**Radio-controlled tracked slope mower with a petrol cutter**

**Who needs it**
- Contractors, orchards and road crews mow banks that are too steep to stand on. They buy from dealers, who also service the machine.

**Cutting**
- At least 450 mm wide.
- Height from 40 mm or lower to 90 mm or higher, in at least five steps.
- Any hand control takes 150 N at most.

**Slopes**
- Mows across slopes up to 40° and climbs them for short stretches.
- At least 2 km/h.
- Operator up to 50 m away.

**Must fit**
- The engine that dealers stock: vertical shaft, 4.5 kW at 3,600 rpm, three M8 on a 203 mm circle, 25 mm keyed shaft.
- Any battery power comes from users' 18 V slide-on tool packs, 650 W at most in steady work.

**Size and mass**
- 1,100 mm wide, 950 mm long and 650 mm high at most, at every setting. Two must stand nose to tail on a 1.9 m truck bed.
- 80 kg at most without fuel, so that two people can load it.

**Safety**
- Lost radio, lost power or a stop button on the machine must hold the tracks and stop the engine.
- Feet and stones are guarded against on every side, at every cutting height.

**Environment and service**
- Wet grass, dust, rain, stumps and engine vibration.
- A track can be changed in the field with hand tools.

**Price and making**
- 300 machines a year.
- Dealer price about €6,500; parts and labour under €3,000 without the transmitter.
- Built by a small sheet-metal and welding shop. Tooling money covers a few small moulds, and no press tools for metal.

**Design reasoning**

**What a 40° bank asks for**

I size everything at the 80 kg limit, 785 N. On 40° that pulls downhill with 505 N. Pointing straight up, each track must pull 252 N. The track's cords run at a radius of 95.5 mm on the sprocket, so this takes 24.1 N m per side. Stumps, turns and rolling drag come on top.

Tipping decides the stance. The tracks' outer edges are 960 mm apart. Even if the centre of gravity lay as high as the frame's top, 276 mm, the machine would tip sideways only at 60°. Fore and aft the wheels are 480 mm apart, and the same sum gives 41°. Mowing across the slope is therefore the working direction.

**Driving the tracks without the engine**

The engine could easily spare the 350 W that the tracks need, through a hydraulic pump. But that adds pump, motors and oil, and a stalled engine would leave the machine stuck on the bank. Two battery-driven motors can still bring it down.

Each side gets a bought 18 V, 250 W motor with a 40:1 worm gearbox. It gives 0.85 N m × 40 × 0.72 = 24.5 N m continuously and 45 N m at the current limit. At 70 rpm and 600 mm of track per turn it runs at 2.5 km/h.

A motor in line with the wheel would reach about 180 mm inward. The deck's rear lip comes down to 132 mm above ground at the lowest cut, and such a motor's top would stand at 151 mm. So the worm lies above the wheel and the motor points forward, about 18 mm clear of the deck's edge.

The worm can run backwards, so a spring-applied brake of 1.5 N m sits on its free end. Holding 24.1 N m needs at most 0.6 N m there. Downhill the motors generate, and a resistor on the rear wall takes that power because the packs take none.

At peak pull the belt loads the sprocket with 471 N. Half the machine's weight adds 392 N; both act 80 mm outside the gearbox's outer bearing. In a turn the ground can also push sideways with 392 N × tan 40° = 330 N, 113 mm below the axle. Together they bend the 20 mm shaft at about 100 MPa and load that bearing with 2.2 kN. Track tension adds to both.

**Wheels and tracks**

The sprocket's ten hollow pins drive the guide lugs of a bought rubber track. Both wheels are moulded in PA6-GF30. At 600 of each a year, a mould costs less labour than welding and turning steel wheels. Moulding asks for even walls, about 3 mm here, and 1° of draft from a middle parting plane. The idler's bearing seats are bored afterwards.

Bare pins would catch fingers against the lugs. A folded 3 mm steel cover, bolted to the beam, therefore stands 23 mm outside them, and its slots, 8 mm wide, let mud out. A push of 200 N on its middle bends it about 7 mm.

The idler's axle is clamped in a slot by one M10 bolt. If the full pull runs round the idler, it bears 942 N at 62 mm from the beam. With the same weight and side push added, the bolt must hold about 5.7 kN to stop the 30 mm foot tipping over its edge, which is well within an M10.

**Engine and knives move together**

An engine fixed on the frame would drive a moving deck by belt, with another spindle, bearings and guards. It would also stand about 60 mm higher. I bolt the engine to the deck, and its shaft drives the knife carrier directly. The price is that about 27 kg must be lifted.

Four arms of 130 mm keep the deck level through 65 mm of travel, from 100 to 35 mm cut. The shafts' cranks are joined by a tie bar. An electric actuator would add cost for a setting made once per job, so a hand lever does it, with seven holes for an index pin.

At the top the deck's 265 N acts at 128 mm, or 34 N m. A tension spring takes off about 7 N m. With the linkage's own weight about 29 N m remain, which is 92 N at the grip. If both tracks push the deck against a stump at the lowest cut, 942 N × 85 mm = 80 N m tries to lift it. The index pin then carries 570 N, about 20 MPa.

**Cutting grass but not feet**

Four swinging knives sweep 500 mm and can fold back when they strike a stone. Each pulls on its pivot with about 3 kN at 3,600 rpm, so knives and bushes are hardened.

A steel ring surrounds them. At the sides and rear it reaches 7 mm below the knives. In front it is cut up 45 mm, so that grass enters standing. A rolled rim stiffens it, and ribs carry the engine's bolts out to it. Rubber skirts hang to 50 mm above ground.

**A frame that resists twisting**

Each track hangs 116 mm outside its side wall and twists it. An open channel of 1.9 mm sheet is poor at this. A 1.2 mm liner closes it to a box that is over a hundred times stiffer in torsion, before notches. Where the wall steps up over the motor, a folded arch keeps the box shut.

Walls, hangers and beams are laser-cut and folded in S355. This suits 300 machines a year and needs no press tools, but each piece has one thickness and room for its folds. Shafts and axles are sawn or turned from bar. Skirts are die cut. A tube cage stands round the engine, though the starter rises about 16 mm above it at the highest cut.

**Power, stop and cables**

Three pack docks feed a combiner, so no pack can charge another. The stop button opens two circuits: one drops the motor contactor, the other closes both brakes and grounds the ignition. Neither needs software. Loss of signal also grounds the ignition. The receiver sits in a plastic box, which lets radio through.

Motor leads run down outside the side walls, each clipped away from its track. The ignition lead has a 320 mm loop where the lowest cut needs 220 mm.

**Building and servicing it**

The deck is built complete with engine, knives and lift. The frame is lowered over it and held by four pivot screws. Skirts and track units are bolted on next, then the electrics, already tried on the bench, and last the cage with its spring, throttle and shelf. To change a track, the fitter removes the guide, the sprocket's cover and the idler's one axle bolt; idler and axle drop out of the slack loop.

**Check against the brief**

The changes asked for below are not yet in the model that follows. All hold up its release, the flywheel brake only if the run-down test calls for it, and a changed oil supply only if the engine's slope limit does.

- **Cut:** met, 500 mm wide, 35 to 100 mm high, seven steps.
- **Hand force:** met at the height lever by calculation, 92 N at worst. The other hand controls, such as the index plunger and the engine's pull start, are to be tested.
- **Size:** met. It is 960 mm wide, about 830 mm long with the lever at the lowest cut, and 564 mm high with the throttle open.
- **Mass:** not shown yet. I aimed at 66 kg, and the pieces, with two packs, add up to about 74 kg. A third pack and two spares bring 2 kg more. That leaves 4 kg for the leads, the engine's oil and all that is asked for below, from bars and chains to larger sprocket covers; these are to be added up and the machine weighed.
- **Speed:** 2.5 km/h at rated motor speed, met on paper.
- **Slope:** to be tested for grip, engine lubrication and, on a straight climb, tipping. Mower engines are commonly allowed far less than 40° in steady use, so the maker must state this one's limit; if it is lower, the oil supply must change. The left side must face uphill, because otherwise the tank's outer edge lies below the carburettor and the last fuel can't reach it. Return passes are therefore driven in reverse; there the ring's low rear edge bends the grass first, so that cut is to be tested too. On a climb nose first, the tank's rear end lies about 170 mm below the carburettor, and only a nearly full tank feeds it: a fuel pump worked by the engine's crankcase pulses, which takes no battery power, must be added, or the machine must climb in reverse. A straight climb uses the whole continuous torque before drag, so it must stay short. By the sum above it also comes within 1° of tipping backwards, but only with the centre of gravity at the frame's top. With 29 kg of track units about 120 mm up, the lifted 27 kg at 260 mm and the other 18 kg at 275 mm, it lies near 209 mm at the highest cut, and about 216 mm ahead of the sprockets' axis. That gives 46°, which the tipping test must confirm.
- **Electric power:** about 645 W if the motors reach 80 % efficiency; to be tested. Two 6 Ah packs would last about 20 minutes at that load. If a flywheel brake is needed, holding it open may take only the 5 W that remain.
- **Engine and packs:** flange and shaft diameter met, with three 9 mm holes on a 203 mm circle and a keyed 25 mm bore. The key's width and the shaft's length are to be checked on the dealers' engine, and the docks against the users' makes of pack.
- **Radio reach:** to be tested.
- **Stopping:** the brakes hold by calculation; that they also close, and the engine stops, when radio or power is lost or the stop button is pressed is to be tested. The knives have no brake and run down after the engine stops; that time is to be tested. If it exceeds what the mower standard allows, the engine needs a flywheel brake that closes whenever the ignition is grounded. With the ignition's relay in the control box, a broken lead would keep both the radio and the stop button from stopping the engine, and only the engine's own switch at the throttle would remain. The relay that grounds the ignition therefore sits on the engine and is held open through that lead, so that a break stops the engine. It is bonded on with epoxy; that bond and contacts stand the engine's heat and shaking is to be tested. The relay's own short wires to the ignition coil and the engine's block have no such safeguard: if one breaks, again only the switch at the throttle remains, so they are to be tested with it.
- **Guarding:** missed in front. At the two lowest cuts the knives run below the skirts, so stones can leave forward and nobody may stand there. Bars against feet and, in front of them, chains against stones must hang from the deck across the ring's mouth, as low as its sides, the bars stiff enough that a stump's 942 N can't push them into the knives; both need testing, also for how grass enters and for the lever's force. To be worked out are the bars' spacing and their hold: 942 N at a bar's foot, 45 mm below the rim, twists the thin ring with 42 N m. The sprockets' covers keep fingers out from the side, but a hand put into the loop ahead of them can still follow the lugs to the pins, so the covers must close the loop there too; until they do, nobody may reach in while the machine is switched on. Whether the covers' slots let enough mud out is to be tested. The guarding at the sides and rear is to be tested.
- **Weather:** sealing of the box is to be tested, as are clogging by wet grass and how deck and lift stand the engine's shaking and blows from stumps.
- **Track change:** hand tools suffice; to be tried in the field, with the two bolts of the sprocket's cover to undo as well.
- **Price:** not costed. The hand lever, direct blade drive, folded sheet and few moulds serve it.

design.py (build123d, millimetres) builds the pieces and their assembly, and ends with product, the parts list, where each made piece names the folder of its shop programs. Its other words: bodies: what moves as one, the first standing still; joins: how the copies of a body hold; joints: a tree, each at 0 in the pose drawn; stops: copies that meet at the end of a range; loops: pins that close a linkage; couples: gears, screws, belts and cables; rolls: how it runs on the floor; springs: their two ends; cables: drawn only; order: each copy with the way it comes from, and how far; show: about six seconds of the product at work; along: threaded on before the wire is fixed; yearly: how many are made in a year; spec: the ratings, loads, sizes and flows of such a product; drives: what moves each axis; tools: tool points with their payload. Part 1 of 4:

FILE: design.py
"""Radio-controlled tracked slope mower: petrol cutter on a hand-lifted deck, two 18 V track drives.

x points to the machine's left, y to its rear, z up. side is -1 on the right and +1 on the left.
"""
from functools import cache, partial
from math import asin, atan2, cos, degrees, hypot, pi, radians, sin, tan

from build123d import *


# Stock sheet
T_LINER, T_THIN, T_WALL, T_STRAP, T_PLATE, T_BEAM, T_LINK, T_HEAVY, T_QUADRANT = 1.21, 1.52, 1.9, 2.28, 3.04, 3.42, 4.76, 6.35, 7.94
CLEAR = {3: 3.4, 4: 4.5, 5: 5.5, 6: 6.6, 8: 9, 10: 11}  # clearance holes
CLINCH_HOLE = {4: 5.4, 5: 6.4, 6: 8.7}
WELD_NUT_HOLE = {6: 8, 8: 10.5}  # DIN 929: it takes the nut's centring collar
WASHER = {5: (5.3, 10, 1), 6: (6.4, 12, 1.6), 8: (8.4, 16, 1.6), 10: (10.5, 20, 2)}  # ISO 7089
PITCH = {6: 1, 8: 1.25, 10: 1.5}
SIDES = (-1, 1)

# Frame
FRAME_X, FRAME_Y, FRAME_LOW, FRAME_TOP = 294, 371, 170, 276
TOP_FLANGE, FLANGE_BLEND = 22, 12
LOW_FLANGE = 13
LINER_HALF, LINER_NOTCH_W, LINER_NOTCH_H = 348, 19, 12
ARCH_FRONT, ARCH_REAR, ARCH_TOP = 93, 327, 192  # each side wall steps up over its motor
FLANGE_BOLT_IN = 13  # holes in the top flange, from the wall's outer face
END_WALL_HALF = FRAME_X - 1
MITRE_GAP = 0.15
LEAD_D, LEAD_Y, LEAD_CLIP_Z, LEAD_CLIP_W, LEAD_CLIP_BOLT = 8, 334, 200, 12, 14  # a clip keeps each motor lead off its track

# Skirts
SKIRT_T, SKIRT_LOW, STRIP_Z, STRIP_W = 2, 50, 183, 18
END_STRIP_HALF, END_SKIRT_HALF, SKIRT_SHOULDER = 267, 290, 163
END_SCREWS = [129 * k for k in range(-2, 3)]
SIDE_STRIP_Y, SIDE_STRIP_HALF, SIDE_SKIRT_NOSE = -234, 109, 134
SIDE_SCREWS = [98 * k for k in range(-1, 2)]

# Cage
TUBE_D, TUBE_WALL, HOOP_R = 22, 1.5, 50
ANGLE_GAP, ANGLE_LEG, ANGLE_H, ANGLE_Z = 1, 28, 106, 218
HOOP_X = FRAME_X + ANGLE_GAP + T_STRAP + TUBE_D / 2
HOOP_Y, HOOP_TOP, HOOP_FOOT = 358, 468, 163
REAR_TUBE_Y, FRONT_TUBE_Z, CROSS_TUBE_HALF = 203, 368, HOOP_X - 5
CAGE_BOLT_X, CAGE_BOLT_PITCH = 282, 50
CLIP_W, CLIP_T, CLIP_BOLT, CLIP_KNUCKLE_R = 25, 0.8, 26, 2.6

# Tracks and wheels
TRACK_X, TRACK_W, TRACK_PITCH, TEETH, RUN_PITCHES = 410, 140, 60, 10, 8
CORD_R = round(TEETH * TRACK_PITCH / (2 * pi), 1)  # the cords lie on the sprocket's pitch circle, in the middle of the belt
BELT_T, TREAD_H, LUG_H = 7, 14, 35
BELT_IN, BELT_OUT = CORD_R - BELT_T / 2, CORD_R + BELT_T / 2
AXLE_Z = BELT_OUT + TREAD_H
SPROCKET_Y = 248
WHEELBASE = RUN_PITCHES * TRACK_PITCH
IDLER_Y, TRACK_Y = SPROCKET_Y - WHEELBASE, SPROCKET_Y - WHEELBASE / 2
WHEEL_R, WHEEL_WALL, DRAFT = BELT_IN - 0.02, 3.4, 1
PIN_CIRCLE_R, PIN_R, PIN_HALF, SPROCKET_HUB_HALF = BELT_IN - 9, 8.5, 35, 8
HUB_D, HUB_L, HUB_IN, HUB_BOLT_R, HUB_BOLT_TURN, HUB_LOBE_R = 28, 40, 398, 36, 61, 12
OUTPUT_D, OUTPUT_KEY, OUTPUT_KEY_L = 17, 5, 28  # DIN 6885 key
OUTPUT_KEY_TOP = OUTPUT_D / 2 + 2.3
IDLER_HALF, IDLER_RIBS = 18, 8
BEARING_BORE, BEARING_D, BEARING_W = 17, 40, 12  # 6203
IDLER_SEAT_D, SEAT_STOCK = BEARING_D - 0.1, 0.6  # a press on the bearings
AXLE_FOOT_D, AXLE_NECK_D, AXLE_FOOT_L, SPACER_BORE = 30, 22, 10, 17.5
END_WASHER_D, END_WASHER_T = 30, 3.5

# Track beams and hangers
BEAM_X, BEAM_LOW, BEAM_TOP, BEAM_FRONT, BEAM_REAR, BEAM_FLANGE = 348, 40, 168, -296, 300, 24
BEAM_TOE, BEAM_SLOT_AT = 16, (-28, 110)
BEAM_END_RISE = 24  # the ends clear the belt
BEAM_IN = BEAM_X - T_BEAM
TENSION_TRAVEL, TENSION_TAB_W, TENSION_TAB_L = 20, 50, 32
BLOCK_L, BLOCK_W, BLOCK_T, BLOCK_EYE, BLOCK_HOLE = 56, 25, 16, 13, 10.5
TENSION_IN = 18.5  # tension screw, from the beam's outer face
HANGER_Y, HANGER_HALF, HANGER_RIB, HANGER_LIP = -14, 106, 26, 26
HANGER_TOP_BOLT, WINDOW_HALF, WINDOW_LOW, WINDOW_TOP = 88, 86, 204, 249
HANGER_LOW_BOLT, HANGER_LOW_Z, HANGER_WEB_LOW = 60, 187, 148
HANGER_FOOT_LOW, HANGER_FOOT_TOP, HANGER_TAB = 66, 159, 32
BEAM_BOLT_Y, BEAM_BOLT_Z, BEAM_STUD_D = 85, (80, 138), 6  # flush studs in the beam
GUIDE_W, GUIDE_Z, GUIDE_TOP, GUIDE_BOLT_Z, GUIDE_BOLT_PITCH, GUIDE_CRANK_R = 48, 98, 134, 122, 28, 9
GUIDE_ROD_D, GUIDE_ROD_Z, GUIDE_RUN, GUIDE_TIP, GUIDE_RISE, GUIDE_BEND_R = 12, 40, 84, 26, 15, 24
COVER_FOOT, COVER_ARM, COVER_BOLTS, COVER_HALF, COVER_R, COVER_OUT = -152, -102, (-140, -120), 44, 84, 120  # from the sprocket's axis and the beam's outer face
COVER_SLOTS, COVER_SLOT_L, COVER_SLOT_W, COVER_SLOT_PITCH, COVER_SLOT_X = 7, 100, 8, 20, -20

# Gearmotors
GEARBOX_W, GEARBOX_HALF, GEARBOX_BOLT, GEARBOX_PILOT, WORM_RISE, RATIO = 78, 42, 28, 50, 36, 40
GEARBOX_X = BEAM_IN - GEARBOX_W / 2
MOTOR_R, MOTOR_FACE, MOTOR_L = 38, 48, 102
BRAKE_R, BRAKE_FACE, BRAKE_L, BRAKE_STUB_R = 29, GEARBOX_HALF + 1, 30, 4
OUTPUT_BEARING_AT, ROTOR_BEARING_AT = 18, (-MOTOR_FACE - MOTOR_L + 3, 31)
MOTOR_SOCKET_AT = (0, LEAD_Y - SPROCKET_Y, 2)

# Deck lift
PIVOT_Z, REAR_PIVOT_Y, FRONT_PIVOT_Y = 251, 124, -325
BAR_D, SHAFT_HALF, ROD_HALF = 14, 271, 248
ARM_L, ARM_DROP, LIFT, STEPS = 130, 20, 65, 7
ARM_DIP = degrees(asin(ARM_DROP / ARM_L))
SWING = degrees(asin((ARM_DROP + LIFT) / ARM_L)) - ARM_DIP
ARM_REACH, ROD_Z = ARM_L * cos(radians(ARM_DIP)), PIVOT_Z - ARM_DROP
CRANK_L, CRANK_ANGLE, TIE_W, TIE_PLAY, TIE_HOLE = 55, -75, 20, 0.25, 10
TIE_BUSH_D, TIE_BUSH_BORE, TIE_FLANGE_D, TIE_FLANGE_T = TIE_HOLE - 0.08, 6.2, 16, 3
LEVER_ANGLE, LEVER_PLATE_L, LEVER_HALF, LEVER_ROD_FROM = 54, 130, 12, 60
LEVER_WELDS, LEVER_WELD_D, LEVER_WELD_SINK = (92, 121), 5, 9
LEVER_ROD_D, LEVER_STRAIGHT, LEVER_BEND, LEVER_BEND_R, LEVER_REACH = 12, 156, 9, 30, 112
GRIP_L, GRIP_DEPTH, GRIP_BORE = 70, 52, LEVER_ROD_D - 0.5
INDEX_R, INDEX_BEHIND, INDEX_PIN_D, INDEX_STROKE, PLUNGER_D, PLUNGER_PITCH, PLUNGER_L = 140, 7.5, 6, 9, 12, 1.5, 22
STOP_R, STOP_D, STOP_L = 166, 8, 32
INDEX_HOLE, STOP_SEAT = INDEX_PIN_D + 0.5, STOP_D - 0.03
OVERTRAVEL = 0.4  # degrees past the top step; at the lowest step the lever rests on its stop with the pin over its hole
QUADRANT_IN, QUADRANT_OUT, QUADRANT_NECK, QUADRANT_END, BRACKET_X = 130, 177, 50, 61, 283
QUADRANT_X = BRACKET_X - T_PLATE
QUADRANT_BOLTS = [(152, 44), (164, 14.5)]  # radius and angle about the rear shaft
WALL_BUSH_D, WALL_BUSH_FLANGE_D, WALL_BUSH_FLANGE_T, PIVOT_D, PIVOT_L = 18, 28, 5, 10, 25
WALL_BUSH_BORE, BUSH_POCKETS, BUSH_POCKET_R, BUSH_POCKET_D, BUSH_POCKET_DEPTH = PIVOT_D + 0.2, 8, 11.2, 2.8, 3
DECK_BUSH_D, DECK_BUSH_L, DECK_BUSH_X = 32, 28, 233
DECK_FLANGE_D, DECK_FLANGE_T = 37, 2.8  # the bush's flange stands in a slot of the deck
SADDLE_W, SADDLE_BOLT, SADDLE_HALF = 22, 31, 40
COLLAR_D, COLLAR_W = 25, 12
SPRING_D, SPRING_WIRE, SPRING_X, SPRING_LINK_L, SPRING_LUG_Y, SPRING_LUG_H = 20, 2.8, -216, 28, 284, 26
SPRING_COILS, SPRING_FREE, SPRING_EYE = 52, 177, 6  # it bears part of the deck's weight at every height
SPRING_TENSION = 45  # newtons, wound into the closed coils

# Deck and cutter
DECK_Z, CRANK_Y = ROD_Z - DECK_BUSH_D / 2, -28
DECK_HALF, DECK_FRONT, DECK_REAR, DECK_LIP = 250, -276, 332, 18  # from the crankshaft
RING_R, RING_H, DOUBLER_R = 261, 120, 122
MOUTH_H, MOUTH_HALF, MOUTH_RAMP = 45, 55, 10  # the ring's front is cut up over the knives: height, and angles from the middle
RIM_W, RIM_T, RIB_AT, RIB_H, RIB_PLAY = 16, 3, 72, 45, 0.2
ENGINE_BOLT_R, ENGINE_PILOT_D, CRANK_D, CRANK_KEY = 101.5, 58, 25, 6  # mower engine flange: 3 x M8 on a 203 circle
CUT_HEIGHT, KNIFE_R, KNIFE_L, KNIFE_W, KNIVES = 100, 160, 89, 40, 4
KNIFE_DROP, KNIFE_RAMP, KNIFE_KNEE, KNIFE_BEND_R, BEVEL, BEVEL_FROM, BEVEL_LAND = 12, 30, 24, 7, 25, 52, 0.4
WING_FROM, WING_TO, WING_W, WING_ANGLE = 58, 84, 16, 30
KNIFE_BUSH_D, KNIFE_BUSH_BORE, KNIFE_BUSH_H, KNIFE_FLANGE_D, KNIFE_FLANGE_T = 16, 10.3, 3.6, 28, 2.5
CARRIER_Z = CUT_HEIGHT + KNIFE_DROP + KNIFE_BUSH_H
ADAPTER_D, ADAPTER_L, ADAPTER_FLANGE_D, ADAPTER_FLANGE_T, ADAPTER_PILOT, ADAPTER_BOLT_R = 40, 65, 76, 10, 32, 30
ADAPTER_SPIGOT, CRANK_KEY_TOP = 4, CRANK_D / 2 + 2.8
CRANK_SHOULDER = CARRIER_Z + T_LINK + ADAPTER_L - DECK_Z
CRANK_END_L, CRANK_KEY_L, CUTTER_WASHER_D = 50, 36, 42
SHROUD_LOW, SHROUD_TOP = 157, 241
CYLINDER_X, CYLINDER_Z, HEAD_Y = 22, 104, -208
FUEL_CAP_AT, TANK_TOP = (160, 72), 226

# Control box, docks and shelf
BOX_HALF, BOX_X, BOX_Y, BOX_H, BOX_WALL, BOX_R, LID_H, LID_SCREW = 100, -14, 265, 96, 3, 10, 12, 91
BOX_Z = FRAME_TOP + T_WALL
BOX_SCREWS = [(x, y) for x in (-82, 82) for y in (-48, 50)]
PLATE_Z, STANDOFF_H = BOX_Z + 9, 12
BOARD_L, BOARD_W, BOARD_T, BOARD_Y, BOARD_HOLE = 150, 104, 1.6, -36, 3.2
PLUG_AT = {"supply": (8, 43), "motor": (44, 40), "brake": (67, 28), "resistor": (0, 18), "control": (-67, -14), "thermistors": (-24, -41), "receiver": (-54, -44),
           "ignition": (66, -32)}  # on the board
BOARD_HOLES = [(x, y) for x in (-70, 70) for y in (-47, 47)] + [(x, 47) for x in (-22, 22)]
BOARD_Z = PLATE_Z + STANDOFF_H
UNIT_AT = {"Contactor": (-52, 62), "Main fuse": (-8, 62), "Coil fuse": (11, 62), "Pack combiner": (42, 62)}
UNIT_EAR = 22
STOP_AT, STOP_HOLE, LID_SINK = (10, 62), 22, 3
SWITCH_AT, SWITCH_HOLE, GASKET_H, GASKET_GROOVE, STOP_SEAL_D = (50, 66), (19, 12.7), 2.2, 1.5, 27
SEAL_T, SEAL_ROOM = 1, 0.8  # flat seals, free and squeezed
MOTOR_GLAND_AT, PACK_GLAND_AT, IGNITION_GLAND_AT, GROMMET_AT = (72.5, 15), (-66, 70), (-66, 40), (83, -15)
PACK_GLAND_D, PACK_GLAND_BORE, PACK_LEAD_D, SENSE_LEAD_D, PACK_LEAD_AT, SENSE_LEAD_AT, CORD_D = 20, 13, 3.6, 1.4, 2.4, 4.9, 6.5
MOTOR_PLUG, LEAD_PLUG, PLUG_IN, PLUG_OUT, SOCKET_WALL = (26, 14), (16, 10), 12, 16, 1.6
RESISTOR_X, RESISTOR_Z, RESISTOR_L, RESISTOR_W, RESISTOR_H, RESISTOR_EAR, RESISTOR_BASE, RESISTOR_STUD_D = 175, 228, 165, 60, 30, 15, 2, 4
TRAY_RIGHT, TRAY_FRONT, TRAY_LIP = -108, 200, 15
TRAY_SCREWS = [(x, FRAME_Y - FLANGE_BOLT_IN) for x in (-128, 130, 258)] + [(FRAME_X - FLANGE_BOLT_IN, 184)]
DOCK_L, DOCK_W, DOCK_H, DOCK_EAR, DOCK_FLOOR = 86, 88, 38, 20, 26
DOCK_SCREWS = [(-54, -26), (-54, 26), (30, 0)]
DOCK_SEAT = 6
SIDE_DOCK_AT, TRAY_DOCKS_X, TRAY_DOCK_Y = (20, 54), (148, 238), 276
SHELF_POST_Y, SHELF_POST_D, SHELF_POST_H, SHELF_LIP = -176, 14, 42, 30
SHELF_Z = FRAME_TOP + SHELF_POST_H
SHELF_IN, SHELF_OUT, SHELF_REAR, SHELF_STEP, SHELF_FRONT = 238, 332, -96, -258, -342
SHELF_CLIP_Z = SHELF_Z - 16
HOLDER_X, HOLDER_Y, HOLDER_SCREWS = 238, (-134, -218), (20, 44)
HOLDER_L, HOLDER_HALF, HOLDER_H, HOLDER_BACK_R, HOLDER_PACK_AT = 86, 35, 24, 20, 40
THROTTLE_Y, THROTTLE_W, THROTTLE_R, THROTTLE_SWING = -243, 22, 37, 50

BASE = (Align.CENTER, Align.CENTER, Align.MIN)
HANGS = (Align.CENTER, Align.CENTER, Align.MAX)


def polar(radius, angle):
    return radius * cos(radians(angle)), radius * sin(radians(angle))


def outline(plane, points, radius=0):
    """A polygon on a plane, its corners rounded."""
    with BuildSketch(plane) as sketch:
        Polygon(*points, align=None)
        if radius:
            fillet(sketch.vertices(), radius)
    return sketch.sketch


def half_section(points):
    """(r, z) points, to be revolved about z."""
    return outline(Plane.XZ, points)


def bent_section(plane, path, t, r=None):
    """The edge view of a folded sheet: the metal lies left of the path, with an inside radius r at each corner."""
    path = [Vector(p) for p in path]
    ways = [(b - a).normalized() for a, b in zip(path, path[1:])]
    left = [Vector(-w.Y, w.X) for w in ways]
    far = [p + (a + b) * t / (1 + a.dot(b)) for p, a, b in zip(path, left[:1] + left, left + left[-1:])]
    with BuildSketch(plane) as sketch:
        Polygon(*[(p.X, p.Y) for p in path + far[::-1]], align=None)
        for k in range(1, len(path) - 1):
            inner, outer = (far[k], path[k]) if ways[k - 1].cross(ways[k]).Z > 0 else (path[k], far[k])
            fillet(sketch.vertices().sort_by_distance(inner)[0], r or t)
            fillet(sketch.vertices().sort_by_distance(outer)[0], (r or t) + t)
    return sketch.sketch


def link_outline(plane, a, ra, b, rb):
    """Two circles and the tangents between them."""
    way = degrees(atan2(b[1] - a[1], b[0] - a[0]))
    turn = 90 - degrees(asin((ra - rb) / hypot(b[0] - a[0], b[1] - a[1])))
    with BuildSketch(plane) as sketch:
        with BuildLine():
            foot = ThreePointArc(*[Vector(a) + polar(ra, way + k) for k in (turn, 180, -turn)])
            head = ThreePointArc(*[Vector(b) + polar(rb, way + k) for k in (-turn, 0, turn)])
            Line(foot @ 1, head @ 0)
            Line(head @ 1, foot @ 0)
        make_face()
    return sketch.sketch


def circles(plane, holes):
    """(u, v, diameter) on a plane."""
    with BuildSketch(plane) as sketch:
        for u, v, d in holes:
            with Locations((u, v)):
                Circle(d / 2)
    return sketch.sketch


def rounded_box(x0, x1, y0, y1, z, radius):
    return outline(Plane.XY.offset(z), [(x0, y0), (x1, y0), (x1, y1), (x0, y1)], radius)


# ---------------------------------------------------------------- frame

def make_wall(outer_half, web_half, web_holes, flange_holes):
    """A channel along x, open toward +y, with mitred flanges."""
    knee = 2 * T_WALL
    mitre, blend = outer_half - MITRE_GAP, (outer_half - TOP_FLANGE - FLANGE_BLEND, TOP_FLANGE + FLANGE_BLEND)
    with BuildPart() as wall:
        extrude(bent_section(Plane.YZ, [(TOP_FLANGE, FRAME_TOP), (0, FRAME_TOP), (0, FRAME_LOW), (LOW_FLANGE, FRAME_LOW)], T_WALL), web_half, both=True)
        for end in SIDES:
            with BuildSketch(Plane.XY.offset(FRAME_TOP)):
                Polygon((end * blend[0], TOP_FLANGE), (end * (outer_half - TOP_FLANGE), TOP_FLANGE), (end * blend[0], blend[1]), align=None)
                with Locations((end * blend[0], blend[1])):
                    Circle(FLANGE_BLEND, mode=Mode.SUBTRACT)
            extrude(amount=T_WALL, dir=(0, 0, -1))
            corner = [(end * x, y) for x, y in [(mitre - knee, -1), (outer_half, -1), (outer_half, 30), (mitre - 30, 30), (mitre - knee, knee)]]
            for z in (FRAME_LOW, FRAME_TOP):
                extrude(outline(Plane.XY.offset(z), corner), knee + T_WALL, both=True, mode=Mode.SUBTRACT)
        extrude(circles(Plane.XZ, web_holes), T_WALL, both=True, mode=Mode.SUBTRACT)
        if flange_holes:
            extrude(circles(Plane.XY.offset(FRAME_TOP), [(x, FLANGE_BOLT_IN, d) for x, d in flange_holes]), T_WALL, both=True, mode=Mode.SUBTRACT)
    return wall.part


def make_end_wall(web_holes, flange_holes):
    holes = web_holes + [(x, STRIP_Z, CLINCH_HOLE[5]) for x in END_SCREWS]
    holes += [(side * CAGE_BOLT_X, ANGLE_Z + k * CAGE_BOLT_PITCH / 2, WELD_NUT_HOLE[8]) for side in SIDES for k in SIDES]
    return make_wall(FRAME_X, END_WALL_HALF, holes, flange_holes)


def arch_outline(plane, side=1):
    return outline(plane, [(side * y, z) for y, z in ((ARCH_FRONT, 0), (ARCH_REAR, 0), (ARCH_REAR, ARCH_TOP), (ARCH_FRONT, ARCH_TOP))], 2 * T_WALL)


def make_side_wall(side, flange_holes):
    holes = [(y, PIVOT_Z, WALL_BUSH_D + 0.3) for y in (REAR_PIVOT_Y, FRONT_PIVOT_Y)]
    holes += [(HANGER_Y + k * HANGER_LOW_BOLT, HANGER_LOW_Z, WELD_NUT_HOLE[8]) for k in SIDES]
    holes += [(SIDE_STRIP_Y + y, STRIP_Z, CLINCH_HOLE[5]) for y in SIDE_SCREWS] + [(LEAD_Y - LEAD_CLIP_BOLT, LEAD_CLIP_Z, CLINCH_HOLE[4])]
    flange_holes = flange_holes + [(HANGER_Y + k * HANGER_TOP_BOLT, WELD_NUT_HOLE[8]) for k in SIDES]
    with BuildPart() as wall:
        add(make_wall(FRAME_Y, FRAME_Y - T_WALL, [(side * y, z, d) for y, z, d in holes], [(side * y, d) for y, d in flange_holes]))
        extrude(arch_outline(Plane.XZ, side), TOP_FLANGE, both=True, mode=Mode.SUBTRACT)
    return wall.part


def resistor_studs():
    return [k * (RESISTOR_L - RESISTOR_EAR) / 2 for k in SIDES]


def make_front_wall():
    return make_end_wall([], [])


def make_rear_wall():
    return make_end_wall([(-RESISTOR_X - x, RESISTOR_Z, RESISTOR_STUD_D) for x in resistor_studs()], [(-x, WELD_NUT_HOLE[6]) for x, y in TRAY_SCREWS[:-1]])


def make_right_wall():
    return make_side_wall(-1, [])


def make_left_wall():
    return make_side_wall(1, [(y, WELD_NUT_HOLE[6]) for y in (TRAY_SCREWS[-1][1], SHELF_POST_Y)])


def make_wall_liner():
    """Closes a side wall to a box, which bears the twist from the track unit; the notches clear the weld nuts."""
    low, top = FRAME_LOW + T_WALL / 2, FRAME_TOP - T_WALL
    with BuildPart() as liner:
        with BuildSketch(Plane.YZ):
            Polygon((-LINER_HALF, low), (LINER_HALF, low), (LINER_HALF, top), (-LINER_HALF, top), align=None)
            with Locations(*[(y, top) for y in (HANGER_Y - HANGER_TOP_BOLT, HANGER_Y + HANGER_TOP_BOLT, TRAY_SCREWS[-1][1], SHELF_POST_Y)]):
                RectangleRounded(LINER_NOTCH_W, 2 * LINER_NOTCH_H, 3, mode=Mode.SUBTRACT)
            with Locations((REAR_PIVOT_Y, PIVOT_Z), (FRONT_PIVOT_Y, PIVOT_Z)):
                Circle(WALL_BUSH_D / 2 + 1, mode=Mode.SUBTRACT)
        extrude(amount=T_LINER / 2, both=True)
        extrude(arch_outline(Plane.YZ), T_LINER, both=True, mode=Mode.SUBTRACT)
    return liner.part


def make_wall_arch():
    """Keeps the wall's box shut over the motor."""
    path = [(ARCH_REAR, FRAME_LOW), (ARCH_REAR, ARCH_TOP), (ARCH_FRONT, ARCH_TOP), (ARCH_FRONT, FRAME_LOW)]
    with BuildPart() as arch:
        extrude(bent_section(Plane.YZ, path, T_WALL), (LOW_FLANGE + T_LINER) / 2, both=True)
    return arch.part


def make_lead_clip():
    """A P-clip: the lead runs along y, and the tails lie along x on the face z = 0."""
    r = LEAD_D / 2
    with BuildPart() as clip:
        with BuildSketch(Plane.XZ):
            Rectangle(LEAD_CLIP_BOLT + 5, 2 * CLIP_T, align=Align.MIN)
            with Locations((0, r + CLIP_T)):
                Circle(r + CLIP_T)
                Circle(r, mode=Mode.SUBTRACT)
        extrude(amount=LEAD_CLIP_W / 2, both=True)
        extrude(circles(Plane.XY, [(LEAD_CLIP_BOLT, 0, CLEAR[4])]), 2 * CLIP_T, mode=Mode.SUBTRACT)
    return clip.part


def make_lever_bracket():
    """Stands on the right wall; its origin is the rear shaft's axis."""
    foot = FRAME_TOP - PIVOT_Z
    with BuildPart() as bracket:
        with BuildSketch(Plane.YZ) as plate:
            Polygon((126, foot), (170, foot), (170, foot + 18), (130, 118), (94, 118), (94, 98), (101, 92), align=None)
            fillet(plate.vertices().group_by(Axis.Y)[-1], 12)
        extrude(amount=T_PLATE)
        extrude(circles(Plane.YZ, [(*polar(*bolt), CLEAR[6]) for bolt in QUADRANT_BOLTS]), T_PLATE, mode=Mode.SUBTRACT)
    return bracket.part


def tray_dock_screws():
    return [(x - v, TRAY_DOCK_Y + u) for x in TRAY_DOCKS_X for u, v in DOCK_SCREWS]


def grommets():
    return [(side * GROMMET_AT[0], GROMMET_AT[1]) for side in SIDES]


def make_tray():
    """Lies on the rear and left walls under the control box and the packs."""
    inner_x, inner_y = FRAME_X - TOP_FLANGE - 4, FRAME_Y - TOP_FLANGE - 4
    ear_x, ear_y = TRAY_SCREWS[0][0] - 11, TRAY_SCREWS[-1][1] - 11
    edge_x, edge_y, knee = FRAME_X - 3, FRAME_Y - 3, TRAY_FRONT + 3 * T_WALL
    with BuildPart() as tray:
        plan = [(TRAY_RIGHT, knee), (inner_x, knee), (inner_x, ear_y), (edge_x, ear_y), (edge_x, edge_y), (ear_x, edge_y), (ear_x, inner_y), (TRAY_RIGHT, inner_y)]
        extrude(outline(Plane.XY, plan), T_WALL)
        lip = bent_section(Plane.YZ.offset(TRAY_RIGHT), [(knee, T_WALL), (TRAY_FRONT, T_WALL), (TRAY_FRONT, T_WALL - TRAY_LIP)], T_WALL)
        extrude(lip, inner_x - TRAY_RIGHT - 3)
        holes = [(x, y, CLEAR[6]) for x, y in TRAY_SCREWS] + [(BOX_X + x, BOX_Y + y, CLINCH_HOLE[5]) for x, y in BOX_SCREWS]
        holes += [(x, y, CLINCH_HOLE[4]) for x, y in tray_dock_screws()] + [(BOX_X + x, BOX_Y + y, 17) for x, y in grommets()]
        extrude(circles(Plane.XY, holes), T_WALL, mode=Mode.SUBTRACT)
    return tray.part


def make_strip(half, screws):
    with BuildPart() as strip:
        extrude(rounded_box(-half, half, -STRIP_W / 2, STRIP_W / 2, 0, 1.5), T_THIN)
        extrude(circles(Plane.XY, [(x, 0, CLEAR[5]) for x in screws]), T_THIN, mode=Mode.SUBTRACT)
    return strip.part


def make_end_strip():
    return make_strip(END_STRIP_HALF, END_SCREWS)


def make_side_strip():
    return make_strip(SIDE_STRIP_HALF, SIDE_SCREWS)


def make_skirt(points, screws):
    """Its origin is the middle screw."""
    with BuildPart() as skirt:
        extrude(outline(Plane.XY, [(x, z - STRIP_Z) for x, z in points], 1), SKIRT_T)
        extrude(circles(Plane.XY, [(x, 0, CLEAR[5]) for x in screws]), SKIRT_T, mode=Mode.SUBTRACT)
    return skirt.part


def make_end_skirt():
    half = [(END_SKIRT_HALF, SKIRT_LOW), (END_SKIRT_HALF, SKIRT_SHOULDER), (END_STRIP_HALF, SKIRT_SHOULDER), (END_STRIP_HALF, STRIP_Z + STRIP_W / 2)]
    return make_skirt(half + [(-x, z) for x, z in half[::-1]], END_SCREWS)


def make_side_skirt():
    top, nose = STRIP_Z + STRIP_W / 2, -SIDE_SKIRT_NOSE
    return make_skirt([(SIDE_STRIP_HALF, SKIRT_LOW), (SIDE_STRIP_HALF, top), (-SIDE_STRIP_HALF, top), (-SIDE_STRIP_HALF, SKIRT_SHOULDER),
                       (nose, SKIRT_SHOULDER), (nose, SKIRT_LOW + 22), (nose + 16, SKIRT_LOW)], SIDE_SCREWS)


# ---------------------------------------------------------------- cage

def make_hoop(holes=()):
    with BuildPart() as hoop:
        with BuildLine(Plane.YZ) as path:
            FilletPolyline((-HOOP_Y, HOOP_FOOT), (-HOOP_Y, HOOP_TOP), (HOOP_Y, HOOP_TOP), (HOOP_Y, HOOP_FOOT), radius=HOOP_R)
        with BuildSketch(Plane((0, -HOOP_Y, HOOP_FOOT))):
            Circle(TUBE_D / 2)
            Circle(TUBE_D / 2 - TUBE_WALL, mode=Mode.SUBTRACT)
        sweep(path=path.line)
        if holes:
            extrude(circles(Plane.YZ, holes), TUBE_D, both=True, mode=Mode.SUBTRACT)
    return hoop.part


def make_right_hoop():
    return make_hoop([(THROTTLE_Y, HOOP_TOP, CLEAR[5])])


def make_left_hoop():
    return make_hoop()


def make_tube_plug():
    """Ribbed; z runs up into the tube."""
    r, rib = TUBE_D / 2 - TUBE_WALL - 0.5, TUBE_D / 2 - TUBE_WALL + 0.3
    ribs = [point for z in (3, 6, 9) for point in ((r, z), (rib, z), (r, z + 1.5))]
    return make_sleeve([(0, -2), (TUBE_D / 2 - 1, -2), (TUBE_D / 2, -1), (TUBE_D / 2, 0), (r, 0), *ribs, (r, 12), (r - 1.5, 12), (r - 1.5, 0), (0, 0)])


def make_cross_tube():
    with BuildPart() as tube:
        with BuildSketch(Plane.YZ):
            Circle(TUBE_D / 2)
            Circle(TUBE_D / 2 - TUBE_WALL, mode=Mode.SUBTRACT)
        extrude(amount=CROSS_TUBE_HALF, both=True)
        extrude(circles(Plane.XY, [(side * HOOP_X, 0, TUBE_D) for side in SIDES]), TUBE_D, both=True, mode=Mode.SUBTRACT)
    return tube.part


def make_corner_angle():
    """Its origin is the inside corner, at half height."""
    leg = ANGLE_LEG - T_STRAP
    with BuildPart() as angle:
        extrude(bent_section(Plane.XY, [(leg, 0), (0, 0), (0, leg)], T_STRAP), ANGLE_H / 2, both=True)
        holes = [(FRAME_X + ANGLE_GAP - CAGE_BOLT_X, k * CAGE_BOLT_PITCH / 2, CLEAR[8]) for k in SIDES]
        extrude(circles(Plane.XZ, holes), T_STRAP, mode=Mode.SUBTRACT)
    return angle.part


def make_tube_clip():
    """Two beaded straps round the tube (z), hinged at the back, their tails along x either side of a sheet."""
    r = TUBE_D / 2
    with BuildPart() as clip:
        with BuildSketch():
            Circle(r + CLIP_T)
            Rectangle(CLIP_BOLT + 9, T_STRAP + 2 * CLIP_T, align=(Align.MIN, Align.CENTER))
        extrude(amount=CLIP_W / 2, both=True)
        with Locations(*[(0, 0, k * CLIP_W / 4) for k in SIDES]):
            Cylinder(r + CLIP_T + 0.6, 2.5)
        with Locations(*[(-r - CLIP_KNUCKLE_R - 0.2, 0, k * CLIP_W / 3) for k in (-1, 0, 1)]):
            Cylinder(CLIP_KNUCKLE_R, CLIP_W / 3 - 0.8)
        Cylinder(r, CLIP_W, mode=Mode.SUBTRACT)
        Box(CLIP_BOLT + 9, T_STRAP, CLIP_W, align=(Align.MIN, Align.CENTER, Align.CENTER), mode=Mode.SUBTRACT)
        extrude(circles(Plane.XZ, [(CLIP_BOLT, 0, CLEAR[6])]), TUBE_D, both=True, mode=Mode.SUBTRACT)
    return clip.part


def make_shelf():
    lip_x = HOOP_X - T_STRAP / 2
    knee = lip_x + 3 * T_STRAP
    with BuildPart() as shelf:
        plan = [(knee, SHELF_FRONT), (SHELF_OUT, SHELF_FRONT), (SHELF_OUT, SHELF_REAR), (SHELF_IN, SHELF_REAR), (SHELF_IN, SHELF_STEP), (knee, SHELF_STEP)]
        extrude(outline(Plane.XY, plan), T_STRAP)
        lip = bent_section(Plane.XZ.offset(3 - SHELF_STEP), [(knee, T_STRAP), (lip_x, T_STRAP), (lip_x, T_STRAP - SHELF_LIP)], T_STRAP)
        extrude(lip, SHELF_STEP - SHELF_FRONT - 3)
        holes = [(HOLDER_X + x, y, CLINCH_HOLE[4]) for x in HOLDER_SCREWS for y in HOLDER_Y] + [(FRAME_X - FLANGE_BOLT_IN, SHELF_POST_Y, CLEAR[6])]
        extrude(circles(Plane.XY, holes), T_STRAP, mode=Mode.SUBTRACT)
        extrude(circles(Plane.YZ.offset(HOOP_X), [(CLIP_BOLT - HOOP_Y, SHELF_CLIP_Z - SHELF_Z, CLEAR[6])]), T_STRAP, both=True, mode=Mode.SUBTRACT)
    return shelf.part


def sleeve_section(outside, bore, length, edge=0.5):
    r = outside / 2
    return [(bore / 2, 0), (r - edge, 0), (r, edge), (r, length - edge), (r - edge, length), (bore / 2, length)]


def make_sleeve(section):
    with BuildPart() as sleeve:
        revolve(half_section(section), Axis.Z)
    return sleeve.part


def make_shelf_post():
    return make_sleeve(sleeve_section(SHELF_POST_D, CLEAR[6], SHELF_POST_H))


# ---------------------------------------------------------------- track units

def make_hanger_blank():
    """Hooks over a side wall: x along the wall, y inward from its outer face."""
    t, reach = T_PLATE, BEAM_IN - FRAME_X
    knee, rib_top = 2 * t, FRAME_TOP - 2 * t
    half = [(HANGER_HALF - HANGER_TAB, -reach), (HANGER_HALF, -reach), (HANGER_HALF, 0)]
    with BuildPart() as hanger:
        extrude(bent_section(Plane.XY.offset(HANGER_FOOT_LOW), half + [(-x, y) for x, y in half[::-1]], t), rib_top - HANGER_FOOT_LOW)
        with BuildSketch(Plane.YZ) as side_view:
            Polygon((0, HANGER_WEB_LOW), (0, rib_top), (-HANGER_RIB, rib_top), (-HANGER_RIB, HANGER_FOOT_TOP), (-reach, HANGER_FOOT_TOP), (-reach, HANGER_FOOT_LOW),
                    (-HANGER_RIB, HANGER_FOOT_LOW), (-knee - t, HANGER_WEB_LOW), align=None)
            fillet(side_view.vertices().sort_by_distance((-HANGER_RIB, rib_top))[0], 14)
            fillet(side_view.vertices().sort_by_distance((-HANGER_RIB, HANGER_FOOT_TOP))[0], 4)
        extrude(amount=HANGER_HALF, both=True, mode=Mode.INTERSECT)
        extrude(bent_section(Plane.YZ, [(0, rib_top), (0, FRAME_TOP), (HANGER_LIP, FRAME_TOP)], t), HANGER_HALF - knee - 1.5, both=True)
        window = [(-WINDOW_HALF, WINDOW_LOW), (WINDOW_HALF, WINDOW_LOW), (WINDOW_HALF, WINDOW_TOP), (-WINDOW_HALF, WINDOW_TOP)]
        extrude(outline(Plane.XZ, window, 3), t, mode=Mode.SUBTRACT)
        extrude(circles(Plane.XZ, [(k * HANGER_LOW_BOLT, HANGER_LOW_Z, CLEAR[8]) for k in SIDES]), t, mode=Mode.SUBTRACT)
        extrude(circles(Plane.XZ.offset(reach), [(k * BEAM_BOLT_Y, z, CLEAR[BEAM_STUD_D]) for k in SIDES for z in BEAM_BOLT_Z]), -t, mode=Mode.SUBTRACT)
    return hanger.part


def make_hanger():
    with BuildPart() as hanger:
        add(make_hanger_blank())
        extrude(circles(Plane.XY.offset(FRAME_TOP), [(k * HANGER_TOP_BOLT, FLANGE_BOLT_IN, CLEAR[8]) for k in SIDES]), T_PLATE, mode=Mode.SUBTRACT)
    return hanger.part


def gearbox_holes():
    return [(0, 0, GEARBOX_PILOT + 0.3)] + [(u * GEARBOX_BOLT, v * GEARBOX_BOLT, CLEAR[6]) for u in SIDES for v in SIDES]


def beam_studs():
    return [(HANGER_Y + k * BEAM_BOLT_Y, z) for k in SIDES for z in BEAM_BOLT_Z]


def guide_screws():
    return [(TRACK_Y + k * GUIDE_BOLT_PITCH / 2, GUIDE_BOLT_Z) for k in SIDES]


def cover_bolts():
    return [(SPROCKET_Y + x, AXLE_Z) for x in COVER_BOLTS]


@cache
def make_right_beam():
    """x runs inward from the outer face. The top flange stops short of the motor, and the toe short of the wheels' axes."""
    t = T_BEAM
    web_front, motor_gap, knee = BEAM_FRONT + 3 * t, HANGER_Y + HANGER_HALF, BEAM_LOW + 3 * t
    with BuildPart() as beam:
        section = bent_section(Plane.XZ.offset(-BEAM_REAR), [(BEAM_FLANGE, BEAM_TOP), (0, BEAM_TOP), (0, BEAM_LOW + t), (-BEAM_TOE, BEAM_LOW + t)], t)
        extrude(section, BEAM_REAR - web_front)
        with Locations((0, motor_gap, BEAM_TOP - 3 * t)):
            Box(BEAM_FLANGE, BEAM_REAR, 3 * t, align=Align.MIN, mode=Mode.SUBTRACT)
        for axis, end in ((IDLER_Y + TENSION_TRAVEL, web_front), (SPROCKET_Y - TENSION_TRAVEL, BEAM_REAR)):
            corner = [(axis, BEAM_LOW), (axis, knee), (end, BEAM_LOW + BEAM_END_RISE), (end, BEAM_LOW)]
            extrude(outline(Plane.YZ, corner), BEAM_TOE, both=True, mode=Mode.SUBTRACT)
        tab = bent_section(Plane.XY.offset(AXLE_Z), [(0, web_front), (0, BEAM_FRONT), (TENSION_TAB_L, BEAM_FRONT)], t)
        extrude(tab, TENSION_TAB_W / 2, both=True)
        holes = [(SPROCKET_Y + u, AXLE_Z + v, d) for u, v, d in gearbox_holes()]
        holes += [(y, z, BEAM_STUD_D) for y, z in beam_studs()] + [(y, z, WELD_NUT_HOLE[6]) for y, z in guide_screws() + cover_bolts()]
        extrude(circles(Plane.YZ, holes), t, mode=Mode.SUBTRACT)
        with BuildSketch(Plane.YZ):
            with Locations((IDLER_Y, AXLE_Z)):
                SlotCenterToCenter(TENSION_TRAVEL, CLEAR[10])
            with Locations(BEAM_SLOT_AT):
                SlotOverall(18, 5, rotation=90)
        extrude(amount=t, mode=Mode.SUBTRACT)
        extrude(circles(Plane.XZ.offset(-BEAM_FRONT), [(TENSION_IN, AXLE_Z, CLEAR[8])]), -t, mode=Mode.SUBTRACT)
    return beam.part


def make_left_beam():
    with BuildPart() as beam:
        add(make_right_beam())
        mirror(about=Plane.YZ, mode=Mode.REPLACE)
    return beam.part


def make_motor_plate():
    """Doubles the beam's web under the gearbox screws."""
    with BuildPart() as plate:
        extrude(link_outline(Plane.YZ, (0, 0), 50, (-48, -10), 44), T_STRAP / 2, both=True)
        extrude(circles(Plane.YZ, gearbox_holes()), T_STRAP, both=True, mode=Mode.SUBTRACT)
    return plate.part


def make_guide_bracket():
    """x along the beam, y inward from its outer face."""
    out = BEAM_X - TRACK_X + T_HEAVY / 2
    with BuildPart() as bracket:
        path = [(out, GUIDE_ROD_Z + GUIDE_ROD_D / 2), (out, GUIDE_Z), (0, GUIDE_Z), (0, GUIDE_TOP)]
        extrude(bent_section(Plane.YZ, path, T_HEAVY, GUIDE_CRANK_R), GUIDE_W / 2, both=True)
        extrude(circles(Plane.XZ, [(k * GUIDE_BOLT_PITCH / 2, GUIDE_BOLT_Z, CLEAR[6]) for k in SIDES]), T_HEAVY, mode=Mode.SUBTRACT)
    return bracket.part


def guide_rod_tip():
    """The end of the rod's axis, (y, z)."""
    return Vector(GUIDE_RUN / 2, GUIDE_BEND_R) + polar(GUIDE_BEND_R, GUIDE_RISE - 90) + polar(GUIDE_TIP, GUIDE_RISE)


def make_guide_rod():
    tip, corner = guide_rod_tip(), GUIDE_RUN / 2 + GUIDE_BEND_R * tan(radians(GUIDE_RISE / 2))
    with BuildPart() as rod:
        with BuildLine(Plane.YZ) as path:
            FilletPolyline((-tip.X, tip.Y), (-corner, 0), (corner, 0), (tip.X, tip.Y), radius=GUIDE_BEND_R)
        with BuildSketch(Plane((0, tip.X, tip.Y), z_dir=(0, *polar(1, GUIDE_RISE)))):
            Circle(GUIDE_ROD_D / 2)
        sweep(path=path.line)
        chamfer([e for f in rod.faces().filter_by(GeomType.PLANE) for e in f.edges()], 0.5)
    return rod.part


def make_sprocket_cover():
    """Keeps fingers off the sprocket's pins; mud leaves by the slots. x runs to the rear from the sprocket's axis, z outward from the beam; it fits either side."""
    t, r, knee = T_PLATE, COVER_R, COVER_ARM + 3 * T_PLATE
    with BuildPart() as cover:
        extrude(bent_section(Plane.XZ, [(COVER_FOOT, 0), (COVER_ARM, 0), (COVER_ARM, COVER_OUT), (knee, COVER_OUT)], t), COVER_HALF, both=True)
        with BuildSketch(Plane.XY.offset(COVER_OUT)) as plan:
            Polygon((knee, -r), (r, -r), (r, r), (knee, r), align=None)
            fillet(plan.vertices().group_by(Axis.X)[-1], r - 1)
            fillet(plan.vertices().group_by(Axis.X)[0], 10)
            with Locations((COVER_SLOT_X, 0)):
                with GridLocations(0, COVER_SLOT_PITCH, 1, COVER_SLOTS):
                    SlotOverall(COVER_SLOT_L, COVER_SLOT_W, mode=Mode.SUBTRACT)
        extrude(amount=t)
        extrude(circles(Plane.XY, [(x, 0, CLEAR[6]) for x in COVER_BOLTS]), t, mode=Mode.SUBTRACT)
    return cover.part


def drafted_ring(inner, outer, half):
    """The section of a moulded ring, thickest at the parting plane."""
    lean = half * tan(radians(DRAFT))
    return half_section([(inner, 0), (inner + lean, -half), (outer - lean, -half), (outer, 0), (outer - lean, half), (inner + lean, half)])


def drafted_rib(radius, angle, half, t=2.6):
    """The section of a radial rib, to be extruded outward."""
    tip = t / 2 - half * tan(radians(DRAFT))
    plane = Plane((*polar(radius, angle), 0), x_dir=(*polar(1, angle + 90), 0), z_dir=(*polar(1, angle), 0))
    return outline(plane, [(t / 2, 0), (tip, half), (-tip, half), (-t / 2, 0), (-tip, -half), (tip, -half)])


def hub_bolts():
    return [polar(HUB_BOLT_R, HUB_BOLT_TURN + 90 * k) for k in range(4)]


def make_sprocket():
    """Its rim runs between the track's lug rows, and its hollow pins drive the lugs."""
    w, bore, ring_r = WHEEL_WALL, HUB_D / 2 + 0.1, 58
    pins = [polar(PIN_CIRCLE_R, 360 / TEETH * k) for k in range(TEETH)]
    with BuildPart() as wheel:
        revolve(drafted_ring(bore + 1, WHEEL_R - 1, w / 2), Axis.Z)
        revolve(drafted_ring(WHEEL_R - w, WHEEL_R, 16), Axis.Z)
        revolve(drafted_ring(ring_r - 2.8, ring_r, 11), Axis.Z)
        revolve(drafted_ring(bore, bore + w, SPROCKET_HUB_HALF), Axis.Z)
        for k in range(TEETH):
            extrude(drafted_rib(ring_r - 1.5, 360 / TEETH * k, 9), PIN_CIRCLE_R - ring_r - 4)
        for k in range(4):
            extrude(drafted_rib(bore + 1.5, HUB_BOLT_TURN + 90 * k, SPROCKET_HUB_HALF - 1), HUB_BOLT_R - bore - 6)
        with Locations(*pins):
            add(drafted_post(PIN_R, PIN_HALF))
        with Locations(*hub_bolts()):
            add(drafted_pad(HUB_LOBE_R + 1, SPROCKET_HUB_HALF - 1))
            add(drafted_post(CLEAR[6] / 2 + w, SPROCKET_HUB_HALF))
            add(drafted_post(CLEAR[6] / 2, SPROCKET_HUB_HALF, -1), mode=Mode.SUBTRACT)
        for flip in (0, 180):
            with Locations(*[Pos(x, y) * Rot(flip, 0, 0) * Pos(0, 0, w / 2) for x, y in pins]):
                Cone(PIN_R - w - 0.6, PIN_R - w, PIN_HALF, align=BASE, mode=Mode.SUBTRACT)
    return wheel.part


def drafted_post(radius, half, way=1):
    tip = radius - way * half * tan(radians(DRAFT))
    with BuildPart() as post:
        revolve(half_section([(0, -half), (tip, -half), (radius, 0), (tip, half), (0, half)]), Axis.Z)
    return post.part


def drafted_pad(radius, half, t=2.6):
    with BuildPart() as pad:
        revolve(drafted_ring(radius, radius + t, half), Axis.Z)
    return pad.part


def make_idler_blank():
    """As moulded, with stock in the bearing seats."""
    w, seat, step = WHEEL_WALL, IDLER_SEAT_D / 2, IDLER_HALF - BEARING_W
    with BuildPart() as wheel:
        revolve(drafted_ring(seat + 1, WHEEL_R - 1, w / 2), Axis.Z)
        revolve(drafted_ring(WHEEL_R - w, WHEEL_R, IDLER_HALF), Axis.Z)
        revolve(drafted_ring(BELT_IN - 14, BELT_IN - 11, IDLER_HALF - 1), Axis.Z)
        hub = [(seat - 1.3, 0), (seat - 1.2, step), (seat - SEAT_STOCK, step), (seat - SEAT_STOCK + 0.2, IDLER_HALF), (seat + w - 0.3, IDLER_HALF), (seat + w, 0)]
        revolve(half_section(hub + [(r, -z) for r, z in hub[-2:0:-1]]), Axis.Z)
        for k in range(IDLER_RIBS):
            extrude(drafted_rib(seat + 1.5, 360 / IDLER_RIBS * (k + 0.5), IDLER_HALF - 2), WHEEL_R - seat - 3.5)
    return wheel.part


def idler_seat():
    """(r, z) from the hub's face inward."""
    return [(IDLER_SEAT_D / 2 + 0.6, 0), (IDLER_SEAT_D / 2, -0.6), (IDLER_SEAT_D / 2, -BEARING_W)]


def make_idler():
    with BuildPart() as wheel:
        add(make_idler_blank())
        for side in SIDES:
            revolve(half_section([(r, side * (IDLER_HALF + z)) for r, z in [(0, 0), *idler_seat(), (0, -BEARING_W)]]), Axis.Z, mode=Mode.SUBTRACT)
    return wheel.part


def hub_boss_section(bore=OUTPUT_D):
    r, mouth = HUB_D / 2, OUTPUT_D / 2 + 0.5
    lead = mouth - bore / 2
    return [(mouth, 0), (r - 0.5, 0), (r, 0.5), (r, HUB_L - 0.5), (r - 0.5, HUB_L), (mouth, HUB_L), (bore / 2, HUB_L - lead), (bore / 2, lead)]


def make_hub_boss():
    with BuildPart() as boss:
        revolve(half_section(hub_boss_section()), Axis.Z)
        Box(OUTPUT_KEY_TOP, OUTPUT_KEY, HUB_L, align=(Align.MIN, Align.CENTER, Align.MIN), mode=Mode.SUBTRACT)  # DIN 6885 keyway
    return boss.part


def make_hub_flange():
    with BuildPart() as flange:
        with BuildSketch() as star:
            Circle(HUB_D / 2 + 10)
            for k in (0, 90):
                SlotCenterToCenter(2 * HUB_BOLT_R, 2 * HUB_LOBE_R, rotation=HUB_BOLT_TURN + k)
            fillet([v for v in star.vertices() if Vector(v).length < HUB_BOLT_R - 6], 8)
        extrude(amount=T_LINK)
        extrude(circles(Plane.XY, [(0, 0, HUB_D + 0.2)] + [(x, y, CLEAR[6]) for x, y in hub_bolts()]), T_LINK, mode=Mode.SUBTRACT)
    return flange.part


def end_washer_section():
    r, neck = END_WASHER_D / 2, AXLE_NECK_D / 2
    return [(CLEAR[8] / 2, 0), (neck, 0), (neck, 1), (r, 1), (r, END_WASHER_T - 0.5), (r - 0.5, END_WASHER_T), (CLEAR[8] / 2, END_WASHER_T)]


def make_end_washer():
    """Its step bears on a hub or on a bearing's inner ring alone."""
    with BuildPart() as washer:
        revolve(half_section(end_washer_section()), Axis.Z)
    return washer.part


AXLE_SHOULDER = TRACK_X - IDLER_HALF - BEAM_X
AXLE_L = AXLE_SHOULDER + 2 * IDLER_HALF - 0.3
AXLE_TAPS = [(10, 0, 22), (8, AXLE_L, -20)]  # thread, mouth, depth


def axle_section():
    foot, neck, seat = AXLE_FOOT_D / 2, AXLE_NECK_D / 2, BEARING_BORE / 2
    return [(0, 0), (foot - 0.5, 0), (foot, 0.5), (foot, AXLE_FOOT_L), (neck, AXLE_FOOT_L + 8), (neck, AXLE_SHOULDER), (seat, AXLE_SHOULDER),
            (seat, AXLE_L - 0.8), (seat - 0.8, AXLE_L), (0, AXLE_L)]


def tapped_section(d, mouth, depth):
    """A blind tapped hole: the thread at its major diameter, the core drilled three pitches deeper."""
    pitch, way = PITCH[d], 1 if depth > 0 else -1
    core = round(d - pitch + 0.01, 1) / 2
    floor = mouth + depth + way * 3 * pitch
    return half_section([(0, mouth), (d / 2, mouth), (d / 2, mouth + depth), (core, mouth + depth), (core, floor), (0, floor + way * core * 0.6)])


def make_idler_axle():
    with BuildPart() as axle:
        revolve(half_section(axle_section()), Axis.Z)
        for hole in AXLE_TAPS:
            revolve(tapped_section(*hole), Axis.Z, mode=Mode.SUBTRACT)
    return axle.part


def spacer_section():
    return sleeve_section(AXLE_NECK_D, SPACER_BORE, 2 * (IDLER_HALF - BEARING_W), 0.3)


def make_idler_spacer():
    return make_sleeve(spacer_section())


BLOCK_TAP = (8, BLOCK_L - BLOCK_EYE, -31)
TENSION_LIFT = TENSION_IN - T_BEAM

def make_tension_block():
    """The axle bolt passes along x; the tension screw enters along z."""
    with BuildPart() as block:
        with Locations((0, 0, -BLOCK_EYE)):
            Box(BLOCK_W, BLOCK_T, BLOCK_L, align=(Align.MIN, Align.CENTER, Align.MIN))
        extrude(circles(Plane.YZ, [(0, 0, BLOCK_HOLE)]), BLOCK_W, mode=Mode.SUBTRACT)
        with Locations((TENSION_LIFT, 0, 0)):
            add(tapped_hole(*BLOCK_TAP), mode=Mode.SUBTRACT)
    return block.part


def tapped_hole(d, mouth, depth):
    with BuildPart() as hole:
        revolve(tapped_section(d, mouth, depth), Axis.Z)
    return hole.part


def track_station(pitches):
    """The belt's frame so many pitches along its loop: x across, y along, z outward, from the wheel centres' line."""
    way = pitches % (2 * RUN_PITCHES + TEETH)
    lap, way = divmod(way, RUN_PITCHES + TEETH / 2)
    along, round_end = min(way, RUN_PITCHES) * TRACK_PITCH, max(way - RUN_PITCHES, 0) * 360 / TEETH
    return Rot(180 * lap, 0, 0) * Pos(0, along - WHEELBASE / 2, 0) * Rot(-round_end, 0, 0)


def tread_bar(hand):
    """A stepped, notched bar with a swept wing to one edge and a stud at the other."""
    edge, root_z = TRACK_W / 2, BELT_OUT - 4
    spine = [(-38, -1), (-3, -1), (3, -7), (38, -7), (edge - 6, 8), (edge, 8)]
    stud = [(-edge, 8), (7 - edge, 8), (20 - edge, 2)]
    with BuildPart() as bar:
        for line, root, tip in ((spine, 8, 3.2), (stud, 6.5, 2)):
            for (x0, y0), (x1, y1) in zip(line, line[1:]):
                section = outline(Plane.YZ.offset(hand * x0), [(y0 - root, root_z), (y0 + root, root_z), (y0 + tip, AXLE_Z), (y0 - tip, AXLE_Z)])
                extrude(section, hypot(x1 - x0, y1 - y0), dir=(hand * (x1 - x0), y1 - y0, 0))
        with Locations(*[(x, 0, AXLE_Z) for x in (-20, 20)]):
            Box(4, 30, 8, mode=Mode.SUBTRACT)
    return bar.part


def guide_lugs():
    root, tip = BELT_IN + 3, BELT_IN - LUG_H
    with BuildPart() as pair:
        extrude(outline(Plane.YZ, [(-1.5, tip), (1.5, tip), (24.5, root), (-24.5, root)]), TRACK_W / 2, both=True)
        extrude(outline(Plane.XZ, [(25, tip - 1), (29, tip - 1), (52, root + 1), (20.5, root + 1)]), TRACK_PITCH, both=True, mode=Mode.INTERSECT)
        mirror(about=Plane.YZ)
    return pair.part


def make_track():
    pitches = 2 * RUN_PITCHES + TEETH
    bars, lugs = {hand: tread_bar(hand) for hand in SIDES}, guide_lugs()
    with BuildPart() as track:
        with BuildSketch(Plane.YZ):
            SlotCenterToCenter(WHEELBASE, 2 * BELT_OUT)
            SlotCenterToCenter(WHEELBASE, 2 * BELT_IN, mode=Mode.SUBTRACT)
        extrude(amount=TRACK_W / 2, both=True)
        tread = [track_station(k / 2) * solid for k in range(2 * pitches) for solid in bars[SIDES[k % 2]].solids()]
        add(tread + [track_station(k) * solid for k in range(pitches) for solid in lugs.solids()], clean=False)
    return track.part


# ---------------------------------------------------------------- worm gearmotor
# Its origin is the middle of the worm wheel; the output lies along x, and the motor lies above it and points to -y.

WORM = Plane((0, 0, WORM_RISE), x_dir=(1, 0, 0), z_dir=(0, 1, 0))


def make_gearbox_case():
    half = GEARBOX_W / 2
    with BuildPart() as case:
        with BuildSketch(Plane.YZ):
            RectangleRounded(2 * GEARBOX_HALF, 2 * GEARBOX_HALF, 12)
        extrude(amount=half, both=True)
        extrude(circles(Plane.YZ, [(0, 0, GEARBOX_PILOT)]), half + 3, both=True)
        extrude(circles(WORM, [(0, 0, 38)]), BRAKE_FACE, both=True)
        extrude(circles(WORM.offset(BRAKE_FACE), [(0, 0, 2 * BRAKE_R)]), -5)
        extrude(circles(WORM.offset(-MOTOR_FACE), [(0, 0, 2 * MOTOR_R)]), 7)
        extrude(circles(Plane.YZ, [(0, 0, 64)]), OUTPUT_BEARING_AT - 3, both=True, mode=Mode.SUBTRACT)
        extrude(circles(Plane.YZ, [(0, 0, 36)]), OUTPUT_BEARING_AT, both=True, mode=Mode.SUBTRACT)
        for side in SIDES:
            extrude(circles(Plane.YZ.offset(side * OUTPUT_BEARING_AT), [(0, 0, 42)]), side * half, mode=Mode.SUBTRACT)
            extrude(circles(Plane.YZ.offset(side * half), [(u, v, 6) for u, v, d in gearbox_holes()[1:]]), -side * 16, mode=Mode.SUBTRACT)
        extrude(circles(WORM.offset(-MOTOR_FACE), [(0, 0, 20)]), MOTOR_FACE + ROTOR_BEARING_AT[1], mode=Mode.SUBTRACT)
        extrude(circles(WORM.offset(ROTOR_BEARING_AT[1]), [(0, 0, 26)]), 8, mode=Mode.SUBTRACT)
        extrude(circles(WORM, [(0, 0, 2 * BRAKE_STUB_R + 2)]), BRAKE_FACE, mode=Mode.SUBTRACT)
    return case.part


OUTPUT_SHOULDER = HUB_IN - GEARBOX_X
OUTPUT_END = OUTPUT_SHOULDER + HUB_L - 0.5
OUTPUT_KEY_AT = OUTPUT_SHOULDER + HUB_L / 2


def make_gearbox_output():
    """Shaft and worm wheel, along z; the teeth are not drawn."""
    wheel_r, seat, end = WORM_RISE - 7.3, OUTPUT_BEARING_AT, OUTPUT_D / 2 - 0.01
    with BuildPart() as output:
        revolve(half_section([(0, -seat - 12), (9.98, -seat - 12), (9.98, 0.1 - seat), (13, 0.1 - seat), (13, -8), (wheel_r, -8), (wheel_r, 8), (13, 8), (13, seat - 0.1),
                              (9.98, seat - 0.1), (9.98, OUTPUT_SHOULDER), (end, OUTPUT_SHOULDER), (end, OUTPUT_END - 0.6), (end - 0.6, OUTPUT_END), (0, OUTPUT_END)]), Axis.Z)
        extrude(circles(Plane.XY.offset(OUTPUT_END), [(0, 0, 8)]), -20, mode=Mode.SUBTRACT)
        with Locations((OUTPUT_D / 2 - 3, 0, OUTPUT_KEY_AT)):
            add(make_key(OUTPUT_KEY, OUTPUT_KEY_L), mode=Mode.SUBTRACT)
    return output.part


def make_shaft_seal():
    """20 x 42 x 7, its lip drawn free."""
    return make_sleeve([(21.2, 0), (21.2, 7), (10.6, 7), (10.6, 3.4), (9.6, 2.2), (11, 0.8), (12.2, 0.8), (12.2, 5.4), (19.2, 5.4), (19.2, 0)])


def make_motor_case():
    """Can, magnets and brush end, along z toward the gearbox."""
    back, seat = -MOTOR_FACE - MOTOR_L, ROTOR_BEARING_AT[0]
    with BuildPart() as case:
        revolve(half_section([(0, back), (MOTOR_R - 4, back), (MOTOR_R, back + 4), (MOTOR_R, -MOTOR_FACE), (MOTOR_R - 3, -MOTOR_FACE), (MOTOR_R - 3, -MOTOR_FACE - 8),
                              (27, -MOTOR_FACE - 8), (27, back + 32), (MOTOR_R - 3, back + 32), (MOTOR_R - 3, seat + 8), (13, seat + 8), (13, seat), (0, seat)]), Axis.Z)
        with Locations((0, 0, back + 20)):
            with PolarLocations(23.5, 2):
                Box(24, 10, 8)
    return case.part
